**Kick-off: unpowered hand exoskeleton for finger training**

Our customer distributes hand-therapy aids to clinics and web shops. Its users are regaining strength after injury or long disuse. They can close the hand but tire when opening it, and they train at home without supervision. The customer wants an unpowered exoskeleton that resists closing and helps opening, and plans on 20,000 a year.

**Load on the hand**
- Closed fist, starting setting: 3 to 6 N at each finger. Thumb drawn across the palm: at least 2 N.
- Open hand: no more than 1 N at any digit.
- As strength returns, the user must be able to raise the load at every digit by at least 1 N.

**Fit**
- Reference hand: 85 mm across the knuckles and about 185 mm round the heel of the hand.
- Digit diameters, 6 mm and 18 mm back from the tip: index, middle and ring 14 and 16.5 mm; little finger 12.5 and 15 mm; thumb 17 and 19.5 mm.
- One version for left and right hands.
- It must not stop the fingers short of 90 degrees at the knuckle, 100 at the middle joint and 70 at the end joint.
- The last 5 mm of every digit stays bare, so that users can feel what they touch.
- No more than 35 g, as weak hands tire.

**Strength and duty**
- Nothing may part or come undone under a 15 N pull at any digit, or 40 N where the product is anchored to the user.
- 300 strokes a day for a year, about 100,000 in all.
- Worn on bare, sweating skin for half an hour at a time, and washed in warm soapy water.
- The user can replace a worn piece at home without tools.

Materials, construction, processes and suppliers are open. Please return with a layout, the numbers behind it, and an honest list of what still needs testing.

# The design

**What a fist asks of a spring**

The load is small, but the travel is long. On the reference index finger the joints have radii of 11.5, 10.6 and 8.8 mm. A fist bends them by about 65, 80 and 35 degrees. A 3 mm cord over the back of the finger has its middle 1.5 mm further out, so its path grows by 1.13 × 13.0 + 1.40 × 12.1 + 0.61 × 10.3 = 38 mm. The spring must give up nearly all of that, yet stay between 3 and 6 N.

A leaf spring along each finger would have to slide by the same 38 mm, so it needs a track that long on the back of the hand, as well as guides on the finger bones. A fabric glove with elastic sewn on holds sweat and dries slowly after washing. I choose five open elastic branches over the back of the hand. Each runs from a cuff on the fingertip to an anchor round the heel of the hand. The wearer's joints are the only hinges, and there is no motor, wiring or travel stop.

An anchor on the forearm would put the wrist joint in the load path. With the cord about 20 mm from that joint, a 30 degree bend of the wrist changes the path by 10 mm, or about 1 N. The anchor therefore stays at the base of the hand.

**Sizing the cord**

I take high-tear silicone of 60 Shore A, with a shear modulus of about 0.95 MPa. It suits skin and washing, and stretches far beyond what I need. A 3 mm cord has 7.07 mm² of section, so it pulls with 0.95 × 7.07 × (s − 1/s²), where s is the stretched length over the free length.

The index branch has 113 mm of cord between its rings and the beads at the link. Of the 38 mm, I estimate that the soft loop and the anchor take 6 mm. The other 32 mm is 28 per cent of stretch, which gives 4.5 N, or somewhat less if the cord starts slack. Over the four fingers I expect 3.5 to 4.5 N. A 2.5 mm cord would give 0.69 of that, under 3 N at the weaker fingers. A 4 mm cord would give 1.8 times as much, over 6 N. So 3 mm it is. At 4.5 N and 13 mm the knuckle feels about 0.06 N m.

**Setting the length without clamping rubber**

Fingers differ, and the load must be adjustable. A friction slider on each cord is the obvious answer, but at 30 per cent of stretch a 3 mm cord thins to 2.6 mm, so the clamp loosens just when the load comes on. I split each branch into two strands and button both into a rigid link. Each strand ends in a stud: a 5.5 mm bead, a 3.2 mm neck and a 6 mm button.

The link is 32 mm long and 7.5 mm wide, with two keyholes. Each has a 4.4 mm window between two 3.3 mm seats, joined by 2.2 mm throats. The outer seats are 25.4 mm apart. Moving the loop strand's stud to the far keyhole's inner seat shortens the branch by 17 mm. Leading it through the far window and back under the link's middle to the near inner seat shortens it by about 29 mm. In every setting the pull draws the neck away from its throat.

The reference hand takes the long setting at the index, middle and ring fingers, the middle one at the little finger, and the short one at the thumb. On the fingers the link rides over the first bone, 33 to 46 mm long. On the thumb it is 2 mm longer than its bone, as I keep one link for all five. Whether its ends press on the bent thumb is to be tested; if they do, the thumb needs a shorter link.

**Cuffs, loops and the wrist cord**

Cuffs come in three bores: 13.5, 12 and 16.5 mm at the narrow end. They are 12 mm long and taper 6 degrees a side, like the fingertips, and stretch by 3 to 4 per cent to grip. The cord pulls toward the wrist, which wedges the cuff further on. Both ends are open, so 6 mm of fingertip stands out. On firm flesh the 1.8 mm wall presses with 3 × 0.95 × 0.035 × 1.8 / 7.6 = 0.024 MPa, above a usual blood pressure of 0.016 MPa, which could numb a fingertip. The bores must be eased, to a size found by test with the thickest cords pulling; a looser cuff may slip off when its cord is slack, and a taut cord draws it about 1 mm nearer the end joint for each 0.2 mm of bore.

At the other end each branch has a loop, threaded loosely on a 5 mm wrist cord. The loops slide and swing, so each branch lines up with its own finger on either hand. The wrist cord needs a core that doesn't stretch. I estimate up to 13 N in it during a fist, and plain 5 mm silicone would stretch by 30 per cent at that, or 55 mm round the hand. I buy silicone cord with a braided polyester core, cut to 310 mm.

A bought wheel lock holds both ends. The cords' pull draws a toothed wheel into a tapered case, and a thumb pushes it back to release. Drawn snug, the cord measures 183 mm round the reference hand.

**Making the strands and links**

Bought cord bonded to moulded cuffs and loops would mean 200,000 silicone bonds a year, each in the load path. I mould ring, cord and stud in one piece instead. The cord flares from 3 to about 4 mm where it meets the ring, with a 0.8 mm fillet.

Compression moulding suits this: solid silicone, split moulds, and core pins for the bores. Each cord's centre line lies in one plane, so the parting can follow it. Four of the loop strands have straight cords. I mould the other six strands in the bow in which they hang when let out; a light pull straightens them. The price of fitting each digit is ten different strands, at 20,000 a year each.

The link is injection moulded in acetal, which is stiff, slides well and shrugs off soap. The tool parts through the middle of the 1.4 mm web. The strands are trimmed and post-cured at 200 °C before assembly, because acetal melts below that.

**Assembly and service**

A cuff strand and a loop strand are buttoned into each link. The five loops are threaded on the wrist cord in the order of the digits, and both cord ends go into the lock. To replace a cuff strand the user unbuttons it. For a loop strand the lock is opened too. Pushing a button through its window takes about 15 N, and no tool.

**Check against the brief**

- Fist, 3 to 6 N: missed as drawn. By calculation each finger meets 3.5 to 4.5 N, but only while the cord stays on the back of the finger. Nothing guides it. A cord that slips between two bent fingers pulls with about 2 N, which misses the target, and one that falls off the edge of the hand pulls with almost nothing. Turning the roots of the index and little cuffs 30 degrees toward the middle of the hand helps. It isn't enough: each finger needs a soft guide on its first bone to hold the link, and with it the cords, on its back. Its shape and friction have to be worked out.
- Thumb, 2 N: about 2.5 N estimated, to be tested.
- Open hand, 1 N: met by estimate at the starting setting, where the middle finger is highest at 0.4 N. Missed once the load is raised: the next setting leaves about 1.5 to 2.5 N on the open index, middle and ring fingers.
- Raise every digit by 1 N: missed at the thumb, which already uses its shortest setting. The index, middle and ring fingers gain about 2 N. The little finger has 12 mm left on 100 mm of cord, which I expect to add a little over 1 N. Here and for the open hand, a second set of strands with thicker cords must raise the load in the starting settings: 4 mm gives up to 0.8 × 2.5 = 2 N more at the thumb, and 1.8 × 0.4 = 0.7 N on the open middle finger. It costs ten more moulds and another 200,000 strands a year. The studs of these strands have to be worked out: with the present bead, a taut 4 mm cord would lie 2 + 0.7 − 2.4 = 0.3 mm into the link's web.
- Joint ranges: met at the knuckle and middle joint, as the cords stretch and stop nothing. Not shown at the end joint: the cuff's rim lies only 4 to 5 mm beyond it, and at 70 degrees the crease of the ring finger reaches 8.2 × tan 35° = 5.7 mm. The rim will press into the flesh, more so with the eased cuffs, so it must be cut back at the crease and then tested. The pull is high at the middle finger fully bent at the short setting: (54 − 6 + 29) / 112 is 69 per cent of stretch, or 9 N. With 4 mm cords the long setting gives (54 − 6) / 112, or 43 per cent and 11 N. The short one would give 16 N, more than the 15 N below, so the instructions rule it out there, and at the index and ring fingers, whose cords stretch about as far. The middle one would give (54 − 6 + 17) / 112, or 58 per cent and 14 N. That is too near 15 N, so the instructions must bar it too until the pull is measured.
- 15 N at a digit: the cord sees 15 / 7.07 = 2.1 MPa, where such silicone bears about 8 MPa. The link's two rims see 15 / 4.7 = 3.2 MPa of tension and, as the cords pull 2.4 mm above the middle of the web, 15 × 2.4 × 1.5 / 3.2 = 17 MPa of bending, together a third of what acetal bears. The stud is the weak point. I estimate that it holds to 21 N without friction; to be tested.
- 40 N at the wrist: to be tested on the bought lock.
- Bare fingertips, 5 mm: met, 6 mm.
- Reference hand, left or right: met, except for the tight cuffs. The link is the same either way up, the bows straighten and the cuffs turn.
- Mass, 35 g: met on paper as drawn, missed with finger guides and thicker cords. Ten strands at 2.0 g, five links at 0.44 g and 9 g of cord and lock make 31 g. The 4 mm cords add about 3 g, and four guides, at a guess of 0.4 g each, bring it to 36 g. Cutting the loops from 14 to 10 mm long would save 5 × 4 × 97 mm³ of silicone, or about 2 g, and bring it to 34 g. How the shorter loops lie on the wrist cord has to be worked out first, as each must still bear on it; the result is to be weighed.
- 100,000 strokes, skin contact and washing: to be tested.
- Replacement without tools: no tool is needed, but whether a weak hand can push a button through with 15 N is to be tested.
- 20,000 a year: within reach of both moulding processes, even with 400,000 strands, as 250 working days make that 80 of each kind a day, and 400 links; tooling not costed.

**Open points**

Not yet in the model that follows, and all needed before its release:
- eased cuff bores, and rims cut back at the crease
- finger guides
- thicker strands, and instructions that bar the middle setting with them at the index, middle and ring fingers
- shorter loops

design.py (build123d, millimetres) builds the pieces and their assembly, and ends with product, the parts list, where each made piece names the folder of its shop programs. Its other words: bodies: what moves as one, the first standing still; joins: how the copies of a body hold; joints: a tree, each at 0 in the pose drawn; order: each copy with the way it comes from, and how far; show: about six seconds of the product at work; stands: false if it is held, hung or bolted down; prop: only held or worked on; slings: cloth or cord fast to two bodies; in_place: wound, tied or threaded where it sits; yearly: how many are made in a year; spec: the ratings, loads, sizes and flows of such a product.

FILE: design.py
"""Five-branch elastic hand harness, as worn on a right hand. It fits either hand.

A passive tendon exoskeleton: it has no motor, board or supply. Each branch is two silicone strands buttoned into a link.
One strand ends in a fingertip cuff, the other in a loop on the wrist cord, which bears on the heel of the hand.
Closing the hand stretches the strands' cords, and they pull it open again. The hand is a prop and no part of the product.

It is drawn as it comes, with the wrist cord and every branch let out. To fit it:
1. Off the hand, a branch is shortened by moving the stud of its loop strand, which is held by its cord and bead.
   Long: in the link's outer seat, as drawn. Middle, 17 mm shorter: in the far keyhole's inner seat.
   Short, 29 mm shorter: with the cuff strand out, right through the far window, back under the pad, and into the near inner seat.
   This hand takes the short setting at the thumb, the middle one at the little finger, and the long one at the others.
   With 4 mm cords, which aren't drawn yet, the short setting is ruled out at the index, middle and ring fingers: it could pull with over 15 N.
2. On the hand, the wrist cord's tails are pulled through the lock until it is snug: here 68 mm in all, which leaves 183 mm round.
   It then moves about 2 mm in a stroke. Pushing the lock's wheel back frees it, and lets a worn loop strand be changed.
A fist then loads each finger's branch with 3.5 to 4.5 N. The next setting adds about 2 N, but only a little over 1 N at the little finger.
The thumb meets 2.5 N across the palm.
Nothing guides a cord. One that slips between two bent fingers pulls with about 2 N, and one that slips off the edge of the hand with
next to nothing, so the roots of the index and little cuffs are worn turned toward the middle of the hand.
"""

import math
from collections import namedtuple
from itertools import accumulate

from build123d import *


# Strand: a cuff or a loop, its cord and its stud are one moulding of high-tear silicone, 60 Shore A
CORD_D = 3
ROOT_D = 4.2  # the cord flares to this at the wall of its ring
ROOT_L = 2.5
ROOT_R = 0.8
LEAD = 4  # the cord runs straight into its bead

# Stud: a bead on one face of the link, a button on the other, and a neck between them that lies in a seat
BEAD_D = 5.5
BEAD_AT = 2.4  # from the middle of the link's web
BEAD_R = 0.6  # where the cord leaves it
NECK_D = 3.2
BUTTON_D = 6
BUTTON_H = 2.4
SHOULDER_D = 5.3
SHOULDER_H = 0.7
SHOULDER_R = 0.3
PLAY = 0.1  # between stud and link, on the neck's diameter and on its length

# Wrist cord: its braided core keeps it from stretching
WRIST_CORD_D = 5
WRIST_CORD_L = 310  # as cut

# Bought wheel lock for two cords: their pull draws a toothed wheel into a tapered case, and a thumb pushes it back
LOCK_L = 19
LOCK_TAPER = 12
LOCK_WALL = 1.3
LOCK_ROOM = 5.4
LOCK_EDGE_R = 1.5
WHEEL_D = 6
WHEEL_TEETH = 14
TOOTH_H = 0.4
AXLE_D = 3.5
AXLE_L = 10
WHEEL_AT = 11  # from the nose: here it bites 0.6 into each cord
WHEEL_TRAVEL = (-2, 3.5)

# Fingertip cuff
CUFF_L = 12
CUFF_WALL = 1.8
CUFF_TAPER = 6
FLARE = 0.4  # of the wide rim, outside
FLARE_L = 3
RIDGE_W = 1.2
RIDGE_H = 0.3
EDGE_R = 0.6

# Wrist loop
LOOP_D = 19
LOOP_L = 14
LOOP_BORE = 15.4
LOOP_CROWN = 0.4
LOOP_BORE_CROWN = 0.1
LOOP_EDGE_R = 0.5
SEAM_AT = 0.9  # a fine line runs round each rim, this far from the end
SEAM_R = 0.15

# Link: two rims and a web, the same either way up and either way round
LINK_L = 32
LINK_W = 7.5
LINK_H = 3
DRAFT = 1
WEB = 1.4
WEB_L = 31.8
TROUGH_W = 5.6  # between the rims, in the middle of the web
TROUGH_TOP_W = 6.2
RIM_R = 0.25
PAD_D = 4
PAD_TOP_D = 3.4
PAD_H = 0.5
PIP_D = 2
PIP_H = 0.5

# Keyhole, one each side of the pad: the button goes through the window with about 15 N, and the neck snaps through a throat into either seat
SEAT_AT = 12.7  # the outer seat, from the link's middle
SEAT_PITCH = 4  # from the window to each seat; the inner seat is for the shorter settings
SEAT_D = NECK_D + PLAY
WINDOW_D = 4.4
THROAT_W = 2.2  # it takes about 1 N to pass, and the cord's pull draws the neck away from it
THROAT_R = 0.7
KEYHOLE_R = 0.5  # on every edge that the silicone bears on

# Ratings
BRANCH_N = 15  # a stud stays in its seat to 21 N with no friction at all, and to 33 N when wet
WRIST_N = 40

Digit = namedtuple("Digit", "at aim lengths bends radii")
Cuff = namedtuple("Cuff", "bore ridge")
Strand = namedtuple("Strand", "cant bows rise swing")

# Three sizes of cuff: bore at the narrow end, and the ridge's angle from the root
CUFFS = {
    "Thumb": Cuff(16.5, 25),
    "Finger": Cuff(13.5, 25),
    "Little": Cuff(12, -29),
}

# Each strand is moulded flat, in the bow in which it hangs
# cant: of that plane out of the ring's axis; bows: length and turn of each arc between root and lead;
# rise: of the cord over the link, negative where the bead lies inside a bow of positive turn; swing: of the stud in its seat, as worn
CUFF_STRANDS = {
    "Thumb": Strand(0, [(9, 61), (33, 62)], -10, 25),
    "Index": Strand(5, [(7, 37), (48, 92)], 10, -1),
    "Middle": Strand(-15, [(14, 88), (48, 11)], 10, -21),
    "Ring": Strand(-10, [(8, 99), (43, 12)], -10, 13),
    "Little": Strand(-45, [(13, 91), (33, 15)], -40, -35),
}
LOOP_STRANDS = {
    "Thumb": Strand(45, [(45, -50)], 10, 1),
    "Index": Strand(90, [(45, 0)], 10, 14),
    "Middle": Strand(0, [(37, 0)], 10, 50),
    "Ring": Strand(90, [(36, 0)], 15, 19),
    "Little": Strand(90, [(41, 0)], 10, -15),
}
STRANDS = {"cuff": CUFF_STRANDS, "loop": LOOP_STRANDS}


def aimed(at, tilt, lean, roll):
    """A place whose Z leans toward the palm side, is tilted toward the little finger, and is then rolled about itself."""
    return Pos(at) * Rot(Y=tilt) * Rot(X=-lean) * Rot(Z=roll)


# Cuffs: which size, and how far its root is turned from the nail
WORN_CUFFS = {"Thumb": ("Thumb", 11), "Index": ("Finger", -9), "Middle": ("Finger", 102), "Ring": ("Finger", 10), "Little": ("Little", -9)}
LOCK = aimed((-16.5, 29, 25), 8, 112, 0)  # its nose, on the palm side
# The wrist cord, from the lock round by the thumb
WRIST_RUN = [  # at both ends on the palm side, and between them across the back of the hand
    (-20.5, 22.5, 29), (-39.5, 21, 38), (-48, 10.5, 53.5), (-40.5, -9, 67), (-36.5, -14.5, 72), (-31.5, -15.5, 77), (-8.5, -15, 74.5),
    (17, -11, 60.5), (25, 0, 41.5), (28.5, 10.5, 34.5), (29, 23.5, 29.5), (26.5, 26, 28), (-9, 19, 27.5),
]

# The wearer's hand, as a soft jointed form
# Digits: first joint, aim when straight, lengths (the last to the cuff's far rim), bends as worn, radii at the joints
DIGITS = {
    "Thumb": Digit((-37, 19, 66), (-38, 10, -50), (34, 30, 23), (21, 40, 43), (13, 12, 10.5)),
    "Index": Digit((-22, 18, 124), (12, 15, 7), (42, 22, 17), (5, 11, 2), (11.5, 10.6, 8.8)),
    "Middle": Digit((1, 14, 119), (16, 15, 9), (46, 27, 16), (10, 62, 4), (11.5, 10.8, 8.3)),
    "Ring": Digit((18, 16, 104), (25, 15, 8), (41, 24, 16), (28, 34, 0), (10.5, 9.6, 8.2)),
    "Little": Digit((33, 22, 90), (49, 15, 7), (33, 19, 16), (33, 28, 0), (9.5, 8.2, 7.5)),
}
BONE_WAIST = 0.2
BONE_STEP = 0.1  # a segment starts this much under the joint before it
SOCKET_SINK = 0.5  # a joint sinks this far into its socket
BED_SINK = 2.5  # and the thumb into the palm
FINGERTIP_L = 6
CUFF_GRIP = 0.2  # the fingertip's radius is this much over that of the cuff's bore
# Sections of forearm and palm: thumb edge, little-finger edge, depth to the back, depth to the palm
PALM_ROWS = [
    ((-66, -10, -15), (-10, -14, -25), 21, 21),
    ((-60, -6, 3), (-4, -10, -7), 20, 20),
    ((-53, -2, 21), (3, -6, 10), 19, 19),
    ((-47, 5, 38), (11, -2, 26), 18, 16),
    ((-45, 12, 53), (21, 4, 39), 17, 18),
    ((-47, 18, 71), (30, 10, 54), 17.5, 21),
    ((-48, 21, 89), (37, 14, 72), 18, 19),
    ((-42, 20, 109), (41, 19, 85), 15, 17),
    ((-35, 23, 128), (42, 26, 94), 14, 13),
    ((-27, 29, 140), (40, 34, 102), 6, 6),
]
PALM_FULLNESS = 2.6  # 2 is an ellipse
BONES = ("root", "first bone", "second bone", "tip")

# The axes that the harness follows, and their ranges from the straight digit
FINGER_AXES = ("spread", "knuckle", "middle joint", "end joint")
FINGER_RANGES = ((-20, 20), (0, 90), (0, 100), (0, 70))
THUMB_AXES = ("base swing", "base bend", "knuckle", "end joint")
THUMB_RANGES = ((-25, 25), (0, 50), (0, 55), (0, 80))
SPREAD = {"Thumb": 22, "Index": 0, "Middle": 0, "Ring": 2, "Little": 20}  # as worn, toward the little finger
# A digit needs its neighbours out of the way to go through these ranges
AFTER = {
    "index knuckle": {"thumb base bend": -20, "thumb knuckle": -35, "thumb end joint": -40},
    "middle knuckle": {"ring spread": 10},
    "middle middle joint": {"ring spread": 10},
    "ring spread": {"index spread": -15, "middle spread": -15},
    "ring knuckle": {"index spread": -10, "middle spread": -10, "ring link.slide": 10},
    "ring middle joint": {"index spread": -15, "middle spread": -15},
    "middle spread": {"index spread": -20, "ring spread": 18},
    "little spread": {"index spread": -12, "middle spread": -12, "ring spread": -12},
}
# How far each cuff's root is turned from the nail at work, and how far it turns from where it is worn until its cord meets a finger
WORKING_TURNS = {"Thumb": 0, "Index": 30, "Middle": 0, "Ring": 0, "Little": -30}
CUFF_RANGES = {"Thumb": (-162, 135), "Index": (-195, 85), "Middle": (-172, 25), "Ring": (-58, 60), "Little": (-110, 192)}
# Where a link lies when its branch is taut: over which bone, and where as seen from that bone's joint
DRAWN_LINKS = {
    "Thumb": (2, (3, -14, 12)),
    "Index": (1, (-2, -16.5, 16)),
    "Middle": (1, (5, -17.5, 16)),
    "Ring": (1, (4, -15, 19)),
    "Little": (1, (9, -13.5, 13)),
}


def digit_places(name):
    """The knuckle before it bends, each of the three bones at its joint, and the cuff's far rim."""
    digit = DIGITS[name]
    places = [here := aimed(digit.at, *digit.aim)]
    for length, bend in zip(digit.lengths, digit.bends):
        places.append(here * Rot(X=-bend))
        here = places[-1] * Pos(Z=length)
    return [*places, here]


def cuff_place(name):
    return digit_places(name)[-1] * Pos(Z=-CUFF_L / 2) * Rot(Z=WORN_CUFFS[name][1])


def cuff_radius(size, z=0):
    """The radius of a cuff's bore, z from its middle toward the fingertip."""
    return CUFFS[size].bore / 2 + (CUFF_L / 2 - z) * math.tan(math.radians(CUFF_TAPER))


def ring_radius(name, kind):
    """The outside of a cuff or loop at its root."""
    return cuff_radius(WORN_CUFFS[name][0]) + CUFF_WALL if kind == "cuff" else LOOP_D / 2


def bow_plane(name, kind):
    """The plane in which a strand's cord lies. The ring's bore is Z, and the cord leaves it along -Y, which is this plane's X."""
    return Plane(Rot(Z=-90) * Rot(X=-90 - STRANDS[kind][name].cant))


def cord_path(name, kind):
    """The middle line of a strand's cord, from its root to its lead."""
    end, heading = Vector(ring_radius(name, kind) + ROOT_L, 0), Vector(1, 0)
    with BuildLine() as path:
        for length, turn in STRANDS[kind][name].bows:
            run = JernArc(end, heading, length / math.radians(abs(turn)), turn) if turn else Line(end, end + length * heading)
            end, heading = run @ 1, run % 1
    return bow_plane(name, kind) * path.wire()


def stud_place(name, kind):
    """The stud in its strand: at the middle of its neck, with Z toward the bead and Y back along the cord."""
    path, rise = cord_path(name, kind), STRANDS[kind][name].rise
    across = bow_plane(name, kind).z_dir * math.copysign(1, rise)
    lead = Plane(path @ 1, x_dir=across, z_dir=(path % 1).cross(across))
    return Location(lead) * Pos(Y=-LEAD) * Rot(X=-abs(rise)) * Pos(Z=-BEAD_AT)


def link_place(name):
    """Y runs toward the fingertip, and Z toward the beads."""
    return cuff_place(name) * stud_place(name, "cuff") * Rot(Z=-CUFF_STRANDS[name].swing) * Pos(Y=-SEAT_AT)


def seat_place(name, kind):
    """The outer seat in which a strand is buttoned: Y points off that end of the link."""
    return link_place(name) * Rot(Z=0 if kind == "cuff" else 180) * Pos(Y=SEAT_AT)


def loop_place(name):
    return seat_place(name, "loop") * Rot(Z=LOOP_STRANDS[name].swing) * stud_place(name, "loop").inverse()


def wrist_path():
    """From the end of one tail through the lock, round the hand, and out through the lock again."""
    lanes = [LOCK * Pos(X=side * LOCK_ROOM / 2) * Rot(Y=side * LOCK_TAPER) for side in (-1, 1)]
    points = [lanes[0].position, *map(Vector, WRIST_RUN), lanes[1].position]
    along = [0, *accumulate((b - a).length for a, b in zip(points, points[1:]))]
    ring = Edge.make_spline(points, tangents=[-lanes[0].z_axis.direction, lanes[1].z_axis.direction], parameters=along, scale=False)
    start, stop = ((lane * Pos(Z=(WRIST_CORD_L - ring.length) / 2)).position for lane in lanes)
    return Wire([Edge.make_line(start, points[0]), ring, Edge.make_line(points[-1], stop)])


def make_rim():
    with BuildPart() as rim:
        straight = (LINK_L - LINK_H) / 2
        with BuildSketch(Plane.XZ.offset(straight)) as half:
            top = LINK_W / 2 - LINK_H / 2 * math.tan(math.radians(DRAFT))
            Polygon((TROUGH_W / 2, 0), (LINK_W / 2, 0), (top, LINK_H / 2), (TROUGH_TOP_W / 2, LINK_H / 2), align=None)
            fillet(half.vertices().group_by(Axis.Y)[-1], RIM_R)
        extrude(amount=-straight)
        mirror(about=Plane.XY)
        revolve(half.sketch, Axis((0, -straight, 0), (1, 0, 0)), 180)
        mirror(about=Plane.XZ)
    return rim.part


def make_link():
    with BuildPart() as link:
        with BuildSketch(Plane.YZ):  # web
            SlotOverall(WEB_L, WEB)
        extrude(amount=TROUGH_TOP_W / 2 + RIM_R, both=True)
        with PolarLocations(0, 2):
            add(make_rim())
        fillet(link.edges(Select.NEW), RIM_R)
        with BuildSketch() as keyholes:
            with GridLocations(0, 2 * (SEAT_AT - SEAT_PITCH), 1, 2):
                Circle(WINDOW_D / 2)
                Rectangle(THROAT_W, 2 * SEAT_PITCH)
                with GridLocations(0, 2 * SEAT_PITCH, 1, 2):
                    Circle(SEAT_D / 2)
            fillet(keyholes.vertices().filter_by(lambda v: math.isclose(abs(v.X), THROAT_W / 2)), THROAT_R)
        extrude(amount=WEB, both=True, mode=Mode.SUBTRACT)
        fillet([edge for side in link.faces().filter_by(Plane.XY) for hole in side.inner_wires() for edge in hole.edges()], KEYHOLE_R)
        with BuildSketch(Plane.XZ) as pad:  # with its pip, on both faces
            foot, top = WEB / 2, WEB / 2 + PAD_H
            with BuildLine():
                Polyline((0, top + PIP_H), (0, 0), (PAD_D / 2, 0), (PAD_D / 2, foot - PLAY), (PAD_TOP_D / 2, top), (PIP_D / 2, top))
                TangentArc((0, top + PIP_H), (PIP_D / 2, top), tangent=(1, 0))
            make_face()
            fillet(pad.vertices().filter_by(lambda v: math.isclose(v.Y, top)), RIM_R)
            mirror(about=Plane.XZ)
        revolve(axis=Axis.Z)
        fillet(link.edges(Select.NEW), RIM_R)
    return link.part


def make_stud(rise):
    """Bead, neck and button, with the lead of the cord."""
    with BuildPart() as stud:
        face = (WEB + PLAY) / 2
        crest = -face - SHOULDER_H
        with BuildSketch(Plane.XZ) as half:
            with BuildLine():
                flat = math.sqrt((BEAD_D / 2) ** 2 - (BEAD_AT - face) ** 2)
                ThreePointArc((0, BEAD_AT + BEAD_D / 2), (BEAD_D / 2, BEAD_AT), (flat, face))
                Polyline((flat, face), (NECK_D / 2, face), (NECK_D / 2, -face), (SHOULDER_D / 2, -face), (BUTTON_D / 2, crest))
                EllipticalCenterArc((0, crest), BUTTON_D / 2, BUTTON_H - SHOULDER_H, start_angle=-90, arc_size=90)
                Line((0, -face - BUTTON_H), (0, BEAD_AT + BEAD_D / 2))
            make_face()
            fillet(half.vertices().filter_by(lambda v: math.isclose(v.X, NECK_D / 2)), KEYHOLE_R)
            fillet(half.vertices().filter_by(lambda v: math.isclose(v.X, SHOULDER_D / 2)), SHOULDER_R)
        revolve(axis=Axis.Z)
        with BuildSketch(Plane(Pos(Z=BEAD_AT) * Rot(X=abs(rise) - 90))):
            Circle(CORD_D / 2)
        extrude(amount=LEAD)
        fillet(stud.edges(Select.NEW), BEAD_R)
    return stud.part


def make_cuff(size):
    with BuildPart() as cuff:
        wide, narrow = cuff_radius(size, -CUFF_L / 2), cuff_radius(size, CUFF_L / 2)
        with BuildSketch(Plane.XZ) as wall:
            flare = cuff_radius(size, FLARE_L - CUFF_L / 2) + CUFF_WALL, FLARE_L - CUFF_L / 2
            Polygon((wide, -CUFF_L / 2), (wide + CUFF_WALL + FLARE, -CUFF_L / 2), flare, (narrow + CUFF_WALL, CUFF_L / 2), (narrow, CUFF_L / 2), align=None)
            fillet(wall.vertices(), EDGE_R)
        revolve(axis=Axis.Z)
        outside = cuff_radius(size) + CUFF_WALL
        with Locations(Rot(Z=CUFFS[size].ridge) * Pos(Y=RIDGE_W / 2 - RIDGE_H - outside) * Rot(X=-CUFF_TAPER)):  # the ridge beside the root
            add(make_ridge())
    return cuff.part


def make_ridge():
    with BuildPart() as ridge:
        with BuildSketch(Plane.YZ):
            SlotOverall(CUFF_L - EDGE_R, RIDGE_W, rotation=90)
            split(bisect_by=Plane.YZ)
        revolve(axis=Axis.Z)
    return ridge.part


def make_loop():
    with BuildPart() as loop:
        outer, inner, end = LOOP_D / 2, LOOP_BORE / 2, LOOP_L / 2
        with BuildSketch(Plane.XZ) as wall:  # crowned outside and in, which is its draft
            with BuildLine():
                ThreePointArc((outer - LOOP_CROWN, -end), (outer, 0), (outer - LOOP_CROWN, end))
                Line((outer - LOOP_CROWN, end), (inner, end))
                ThreePointArc((inner, end), (inner - LOOP_BORE_CROWN, 0), (inner, -end))
                Line((inner, -end), (outer - LOOP_CROWN, -end))
            make_face()
            fillet(wall.vertices(), LOOP_EDGE_R)
            with Locations((outer - LOOP_CROWN * (1 - SEAM_AT / end) ** 2, 0)), GridLocations(0, LOOP_L - 2 * SEAM_AT, 1, 2):
                Circle(SEAM_R, mode=Mode.SUBTRACT)
        revolve(axis=Axis.Z)
    return loop.part


def make_cord(path, diameter):
    with BuildPart() as cord:
        with BuildSketch(Plane(path @ 0, z_dir=path % 0)):
            Circle(diameter / 2)
        sweep(path=path)
    return cord.part


def make_strand(name, kind):
    """One moulding: cuff or loop, root, cord and stud."""
    outside = ring_radius(name, kind)
    with BuildPart() as strand:
        add(make_cuff(WORN_CUFFS[name][0]) if kind == "cuff" else make_loop())
        with BuildSketch(bow_plane(name, kind)):  # root
            with BuildLine():
                foot, tip = (outside - ROOT_R, ROOT_D / 2), (outside + ROOT_L, CORD_D / 2)
                Polyline(tip, (tip[0], 0), (foot[0], 0), foot)
                TangentArc(tip, foot, tangent=(-1, 0))
            make_face()
        revolve(axis=Axis.Y)
        fillet(strand.edges(Select.NEW), ROOT_R)
        add(make_cord(cord_path(name, kind), CORD_D))
        with Locations(stud_place(name, kind)):
            add(make_stud(STRANDS[kind][name].rise))
    return strand.part


def make_lock_case():
    """Z runs from the nose, where both ends of the wrist cord go in."""
    with BuildPart() as case:
        nose = LOCK_ROOM / 2 + WRIST_CORD_D / 2 + PLAY
        back = nose + LOCK_L * math.tan(math.radians(LOCK_TAPER))
        for z, half in ((0, nose), (LOCK_L, back)):
            with BuildSketch(Plane.XY.offset(z)):
                RectangleRounded(2 * (half + LOCK_WALL), LOCK_ROOM + 2 * LOCK_WALL, LOCK_EDGE_R + LOCK_WALL)
        loft()
        for z, half in ((0, nose), (LOCK_L, back)):
            with BuildSketch(Plane.XY.offset(z)):
                RectangleRounded(2 * half, LOCK_ROOM, LOCK_EDGE_R)
        loft(mode=Mode.SUBTRACT)
        with BuildSketch(Plane.XZ):  # the slot for the wheel's axle
            with Locations((0, WHEEL_AT + sum(WHEEL_TRAVEL) / 2)):
                SlotOverall(WHEEL_TRAVEL[1] - WHEEL_TRAVEL[0] + AXLE_D, AXLE_D + 2 * PLAY, rotation=90)
        extrude(amount=AXLE_L, both=True, mode=Mode.SUBTRACT)
    return case.part


def make_lock_wheel():
    with BuildPart() as wheel:
        with BuildSketch(Plane.XZ):
            Circle(WHEEL_D / 2)
            with PolarLocations(WHEEL_D / 2, WHEEL_TEETH):
                Circle(TOOTH_H, mode=Mode.SUBTRACT)
        extrude(amount=LOCK_ROOM / 2 - PLAY, both=True)
        with BuildSketch(Plane.XZ):
            Circle(AXLE_D / 2)
        extrude(amount=AXLE_L / 2, both=True)
    return wheel.part


def make_palm():
    with BuildPart() as palm:
        sections = []
        for left, right, back, front in PALM_ROWS:
            left, right = Vector(left), Vector(right)
            middle, half = (left + right) / 2, (right - left) / 2
            deep = half.cross(Vector(0, 1, 0)).cross(half).normalized()
            full = lambda v: math.copysign(abs(v) ** (2 / PALM_FULLNESS), v)
            turns = [math.radians(a) for a in range(90, 450, 30)]
            points = [middle + half * full(math.cos(t)) + deep * full(math.sin(t)) * (front if math.sin(t) > 0 else back) for t in turns]
            sections.append(Face(Wire([Edge.make_spline(points, periodic=True, parameters=list(range(len(points) + 1)))])))
        loft(sections)
        split(bisect_by=Plane.XY)
        for name, digit in DIGITS.items():
            with Locations(digit_places(name)[0]):
                Sphere(digit.radii[0] - SOCKET_SINK, mode=Mode.SUBTRACT)
        with Locations(digit_places("Thumb")[1]):  # the bed of the thumb
            Cylinder(DIGITS["Thumb"].radii[1] - BED_SINK, DIGITS["Thumb"].lengths[0], align=(Align.CENTER, Align.CENTER, Align.MIN), mode=Mode.SUBTRACT)
    return palm.part


def make_knuckle(name):
    with BuildPart() as knuckle:
        Sphere(DIGITS[name].radii[0])
    return knuckle.part


def make_bone(name, k):
    """One segment of a digit, with a socket for the joint before it."""
    digit = DIGITS[name]
    length, start = digit.lengths[k], digit.radii[k] - BONE_STEP
    with BuildPart() as bone:
        with BuildSketch(Plane.YZ):
            with BuildLine():
                if k < 2:
                    end = top = digit.radii[k + 1]
                    Spline((start, 0), ((start + 3 * end) / 4 - BONE_WAIST, length / 2), (end, length), tangents=[(end - start, length), (0, 1)])
                    RadiusArc((end, length), (0, length + top), -end)
                else:
                    size, top = WORN_CUFFS[name][0], FINGERTIP_L
                    wide, end = cuff_radius(size, -CUFF_L / 2) + CUFF_GRIP, cuff_radius(size, CUFF_L / 2) + CUFF_GRIP
                    Spline((start, 0), (wide, length - CUFF_L), tangents=[(0, 1), (end - wide, CUFF_L)])
                    Line((wide, length - CUFF_L), (end, length))
                    Spline((end, length), (0, length + top), tangents=[(end - wide, CUFF_L), (-1, 0)], tangent_scalars=(1.2, 1.2))
                Polyline((0, length + top), (0, 0), (start, 0))
            make_face()
            Circle(start - SOCKET_SINK, mode=Mode.SUBTRACT)
        revolve(axis=Axis.Z)
    return bone.part


if __name__ == "__main__":
    link = make_link()
    assembly = Compound(children=[
        make_cord(wrist_path(), WRIST_CORD_D),  # Wrist cord-1
        LOCK * make_lock_case(),  # Cord lock case-1
        LOCK * Pos(Z=WHEEL_AT) * make_lock_wheel(),  # Cord lock wheel-1
        *[link_place(name) * link for name in DIGITS],  # Link
        cuff_place("Thumb") * make_strand("Thumb", "cuff"),  # Thumb cuff strand-1
        cuff_place("Index") * make_strand("Index", "cuff"),  # Index cuff strand-1
        cuff_place("Middle") * make_strand("Middle", "cuff"),  # Middle cuff strand-1
        cuff_place("Ring") * make_strand("Ring", "cuff"),  # Ring cuff strand-1
        cuff_place("Little") * make_strand("Little", "cuff"),  # Little cuff strand-1
        loop_place("Thumb") * make_strand("Thumb", "loop"),  # Thumb loop strand-1
        loop_place("Index") * make_strand("Index", "loop"),  # Index loop strand-1
        loop_place("Middle") * make_strand("Middle", "loop"),  # Middle loop strand-1
        loop_place("Ring") * make_strand("Ring", "loop"),  # Ring loop strand-1
        loop_place("Little") * make_strand("Little", "loop"),  # Little loop strand-1
        make_palm(),  # Wearer palm-1
        digit_places("Thumb")[0] * make_knuckle("Thumb"),  # Wearer thumb root-1
        digit_places("Thumb")[1] * make_bone("Thumb", 0),  # Wearer thumb first bone-1
        digit_places("Thumb")[2] * make_bone("Thumb", 1),  # Wearer thumb second bone-1
        digit_places("Thumb")[3] * make_bone("Thumb", 2),  # Wearer thumb tip-1
        digit_places("Index")[0] * make_knuckle("Index"),  # Wearer index root-1
        digit_places("Index")[1] * make_bone("Index", 0),  # Wearer index first bone-1
        digit_places("Index")[2] * make_bone("Index", 1),  # Wearer index second bone-1
        digit_places("Index")[3] * make_bone("Index", 2),  # Wearer index tip-1
        digit_places("Middle")[0] * make_knuckle("Middle"),  # Wearer middle root-1
        digit_places("Middle")[1] * make_bone("Middle", 0),  # Wearer middle first bone-1
        digit_places("Middle")[2] * make_bone("Middle", 1),  # Wearer middle second bone-1
        digit_places("Middle")[3] * make_bone("Middle", 2),  # Wearer middle tip-1
        digit_places("Ring")[0] * make_knuckle("Ring"),  # Wearer ring root-1
        digit_places("Ring")[1] * make_bone("Ring", 0),  # Wearer ring first bone-1
        digit_places("Ring")[2] * make_bone("Ring", 1),  # Wearer ring second bone-1
        digit_places("Ring")[3] * make_bone("Ring", 2),  # Wearer ring tip-1
        digit_places("Little")[0] * make_knuckle("Little"),  # Wearer little root-1
        digit_places("Little")[1] * make_bone("Little", 0),  # Wearer little first bone-1
        digit_places("Little")[2] * make_bone("Little", 1),  # Wearer little second bone-1
        digit_places("Little")[3] * make_bone("Little", 2),  # Wearer little tip-1
    ])


def wearer(name, k):
    return f"Wearer {name.lower()} {BONES[k]}-1"


def worn_angles(name):
    return SPREAD[name], *DIGITS[name].bends


def digit_joints(name):
    """The wearer's four axes of one digit, with their ranges counted from the pose as worn."""
    places, low = digit_places(name), name.lower()
    axes, ranges = (THUMB_AXES, THUMB_RANGES) if name == "Thumb" else (FINGER_AXES, FINGER_RANGES)
    chain = ["palm", *(f"{low} {bone}" for bone in BONES)]
    return [{"name": f"{low} {axes[k]}", "type": "hinge", "on": chain[k], "moves": chain[k + 1],
             "at": places[k].position, "axis": -places[k].x_axis.direction if k else places[k].y_axis.direction,
             "range": [end - worn for end in ranges[k]], "holds_by": "hand", "after": AFTER.get(f"{low} {axes[k]}", {})}
            for k, worn in enumerate(worn_angles(name))]


def cuff_joint(name):
    """A cuff is pushed on and turned by hand. Its own stretch holds it there, and its cord's pull wedges it further on."""
    place, low = cuff_place(name), name.lower()
    return {"name": f"{low} cuff", "type": "hinge", "on": f"{low} tip", "moves": f"{low} cuff", "at": place.position, "axis": place.z_axis.direction,
            "range": CUFF_RANGES[name], "holds_by": [STRAND[name, "cuff"], wearer(name, 3)]}


def link_joint(name):
    """A link has no guide. It hangs between its two cords, which draw it over its bone and into line with it as they stretch."""
    k, drawn = DRAWN_LINKS[name]
    link, bone, low = link_place(name), digit_places(name)[k], name.lower()
    shift, now, then = (bone * Pos(drawn)).position - link.position, link.y_axis.direction, bone.z_axis.direction
    return {"name": f"{low} link", "type": "turn-slide", "on": f"{low} {BONES[k]}", "moves": f"{low} link",
            "at": link.position, "axis": shift.normalized(), "about": now.cross(then).normalized(),
            "range": {"slide": [0, round(shift.length)], "turn": [0, round(now.get_angle(then))]}, "slack": True}


def posed(**angles):
    """Joint values for digits given as spread and three bends from straight."""
    return {joint["name"]: angle - worn for name, four in angles.items() for joint, angle, worn in zip(digit_joints(name), four, worn_angles(name))}


def unbuttoned(name, kind):
    """A stud's way out: through the throat into the window, and up out of it."""
    seat = seat_place(name, kind)
    return [-SEAT_PITCH * seat.y_axis.direction, BUTTON_D * seat.z_axis.direction]


LINK = {name: f"Link-{k + 1}" for k, name in enumerate(DIGITS)}
STRAND = {(name, kind): f"{name} {kind} strand-1" for kind in STRANDS for name in DIGITS}
CORD_LOCK = ["Cord lock case-1", "Cord lock wheel-1"]
HAND = ["Wearer palm-1", *(wearer(name, k) for name in DIGITS for k in range(len(BONES)))]
SILICONE = {"material": "silicone", "finish": "#16191c rubber"}
ACETAL = {"material": "acetal (POM)", "finish": "#0c0d0f plastic"}

# One exercise: open the hand and take up the branches, close it against the cords, open it with their help, then draw the thumb across the palm
CURL = (65, 80, 35)
OPEN = posed(Thumb=(15, 8, 10, 10), Index=(-8, 0, 0, 0), Middle=(0, 0, 0, 0), Ring=(6, 0, 0, 0), Little=(18, 0, 0, 0))
OPEN |= {f"{name.lower()} link.{way}": end for name in DIGITS for way, (_, end) in link_joint(name)["range"].items()}
OPEN |= {f"{name.lower()} cuff": turn - WORN_CUFFS[name][1] for name, turn in WORKING_TURNS.items()}
FIST = posed(Thumb=(15, 5, 25, 35), Index=(-7, *CURL), Middle=(-4, *CURL), Ring=(8, 80, 90, 35), Little=(12, 70, 80, 35))
THUMB_IN = posed(Thumb=(-10, 45, 50, 65))

# The wearer's muscles move every axis, so there are no drives, supply rails or cables.
product = {
    "name": "Elastic-cord hand exoskeleton, passive finger trainer",
    "yearly": 20000,
    "stands": False,
    "pieces": {
        "Link": {"folder": "link", **ACETAL},
        **{copy[:-2]: {"folder": f"{name.lower()}_{kind}_strand", **SILICONE} for (name, kind), copy in STRAND.items()},
        "Wrist cord": {"bought": f"silicone round cord {WRIST_CORD_D} mm x {WRIST_CORD_L}, with a braided polyester core", **SILICONE},
        **{copy[:-2]: {"bought": f"wheel cord lock for two {WRIST_CORD_D} mm cords", **ACETAL} for copy in CORD_LOCK},
        # The wearer's own hand, which nobody buys and which doesn't come with the harness
        **{copy[:-2]: {"bought": "soft hand form for the wearer's right hand", "prop": True, "material": "silicone", "finish": "#b98064 rubber"}
           for copy in HAND},
    },
    "bodies": {
        "palm": ["Wearer palm-1", "Wrist cord-1", *CORD_LOCK, *(STRAND[name, "loop"] for name in DIGITS)],
        **{f"{name.lower()} {bone}": [wearer(name, k)] for name in DIGITS for k, bone in enumerate(BONES)},
        **{f"{name.lower()} cuff": [STRAND[name, "cuff"]] for name in DIGITS},
        **{f"{name.lower()} link": [LINK[name]] for name in DIGITS},
    },
    "joins": [  # the loops are loose rings, captive on the wrist cord while it is in its lock
        ["Cord lock wheel-1", "Wrist cord-1", "clamp"],
        *[[copy, LINK[name], "snap"] for (name, _), copy in STRAND.items()],
    ],
    "joints": [joint for name in DIGITS for joint in (*digit_joints(name), cuff_joint(name), link_joint(name))],
    "slings": [  # the cords are springs: when taut they stretch, and stop nothing
        *[[STRAND[name, "loop"], "palm", f"{name.lower()} link"] for name in DIGITS],
        *[[STRAND[name, "cuff"], f"{name.lower()} link", f"{name.lower()} tip"] for name in DIGITS],
    ],
    "order": [
        {"put": list(LINK.values())},
        # Each button is pushed through its window, and the cord then draws the neck through the throat into the outer seat
        *[{"put": [copy], "path": unbuttoned(*strand)} for strand, copy in STRAND.items()],
        {"put": CORD_LOCK, "from": LOCK.z_axis.direction, "travel": 2 * LOCK_L},
        {"put": ["Wrist cord-1"], "in_place": "threaded"},
        # The wearer slips the folded hand through the wrist cord, then pushes on the cuffs one by one
        {"put": HAND, "from": [-0.3, -0.3, -0.9], "travel": 220},
    ],
    "show": [
        {"move": OPEN, "seconds": 1.2},
        {"move": FIST, "seconds": 2},
        {"move": OPEN, "seconds": 1.6},
        {"move": THUMB_IN, "seconds": 1},
        {"move": dict.fromkeys(OPEN, 0), "seconds": 1},
    ],
    "spec": {
        "grams": 31,
        "loads": [
            *[{"on": LINK[name], "newtons": BRANCH_N, "way": link_place(name).y_axis.direction, "at": (seat_place(name, "cuff") * Pos(Y=SEAT_D / 2)).position}
              for name in DIGITS],
            *[{"on": STRAND[name, "loop"], "newtons": BRANCH_N, "way": link_place(name).y_axis.direction, "at": seat_place(name, "loop").position}
              for name in DIGITS],
            {"on": "Cord lock case-1", "newtons": WRIST_N, "way": LOCK.z_axis.direction},
        ],
    },
}
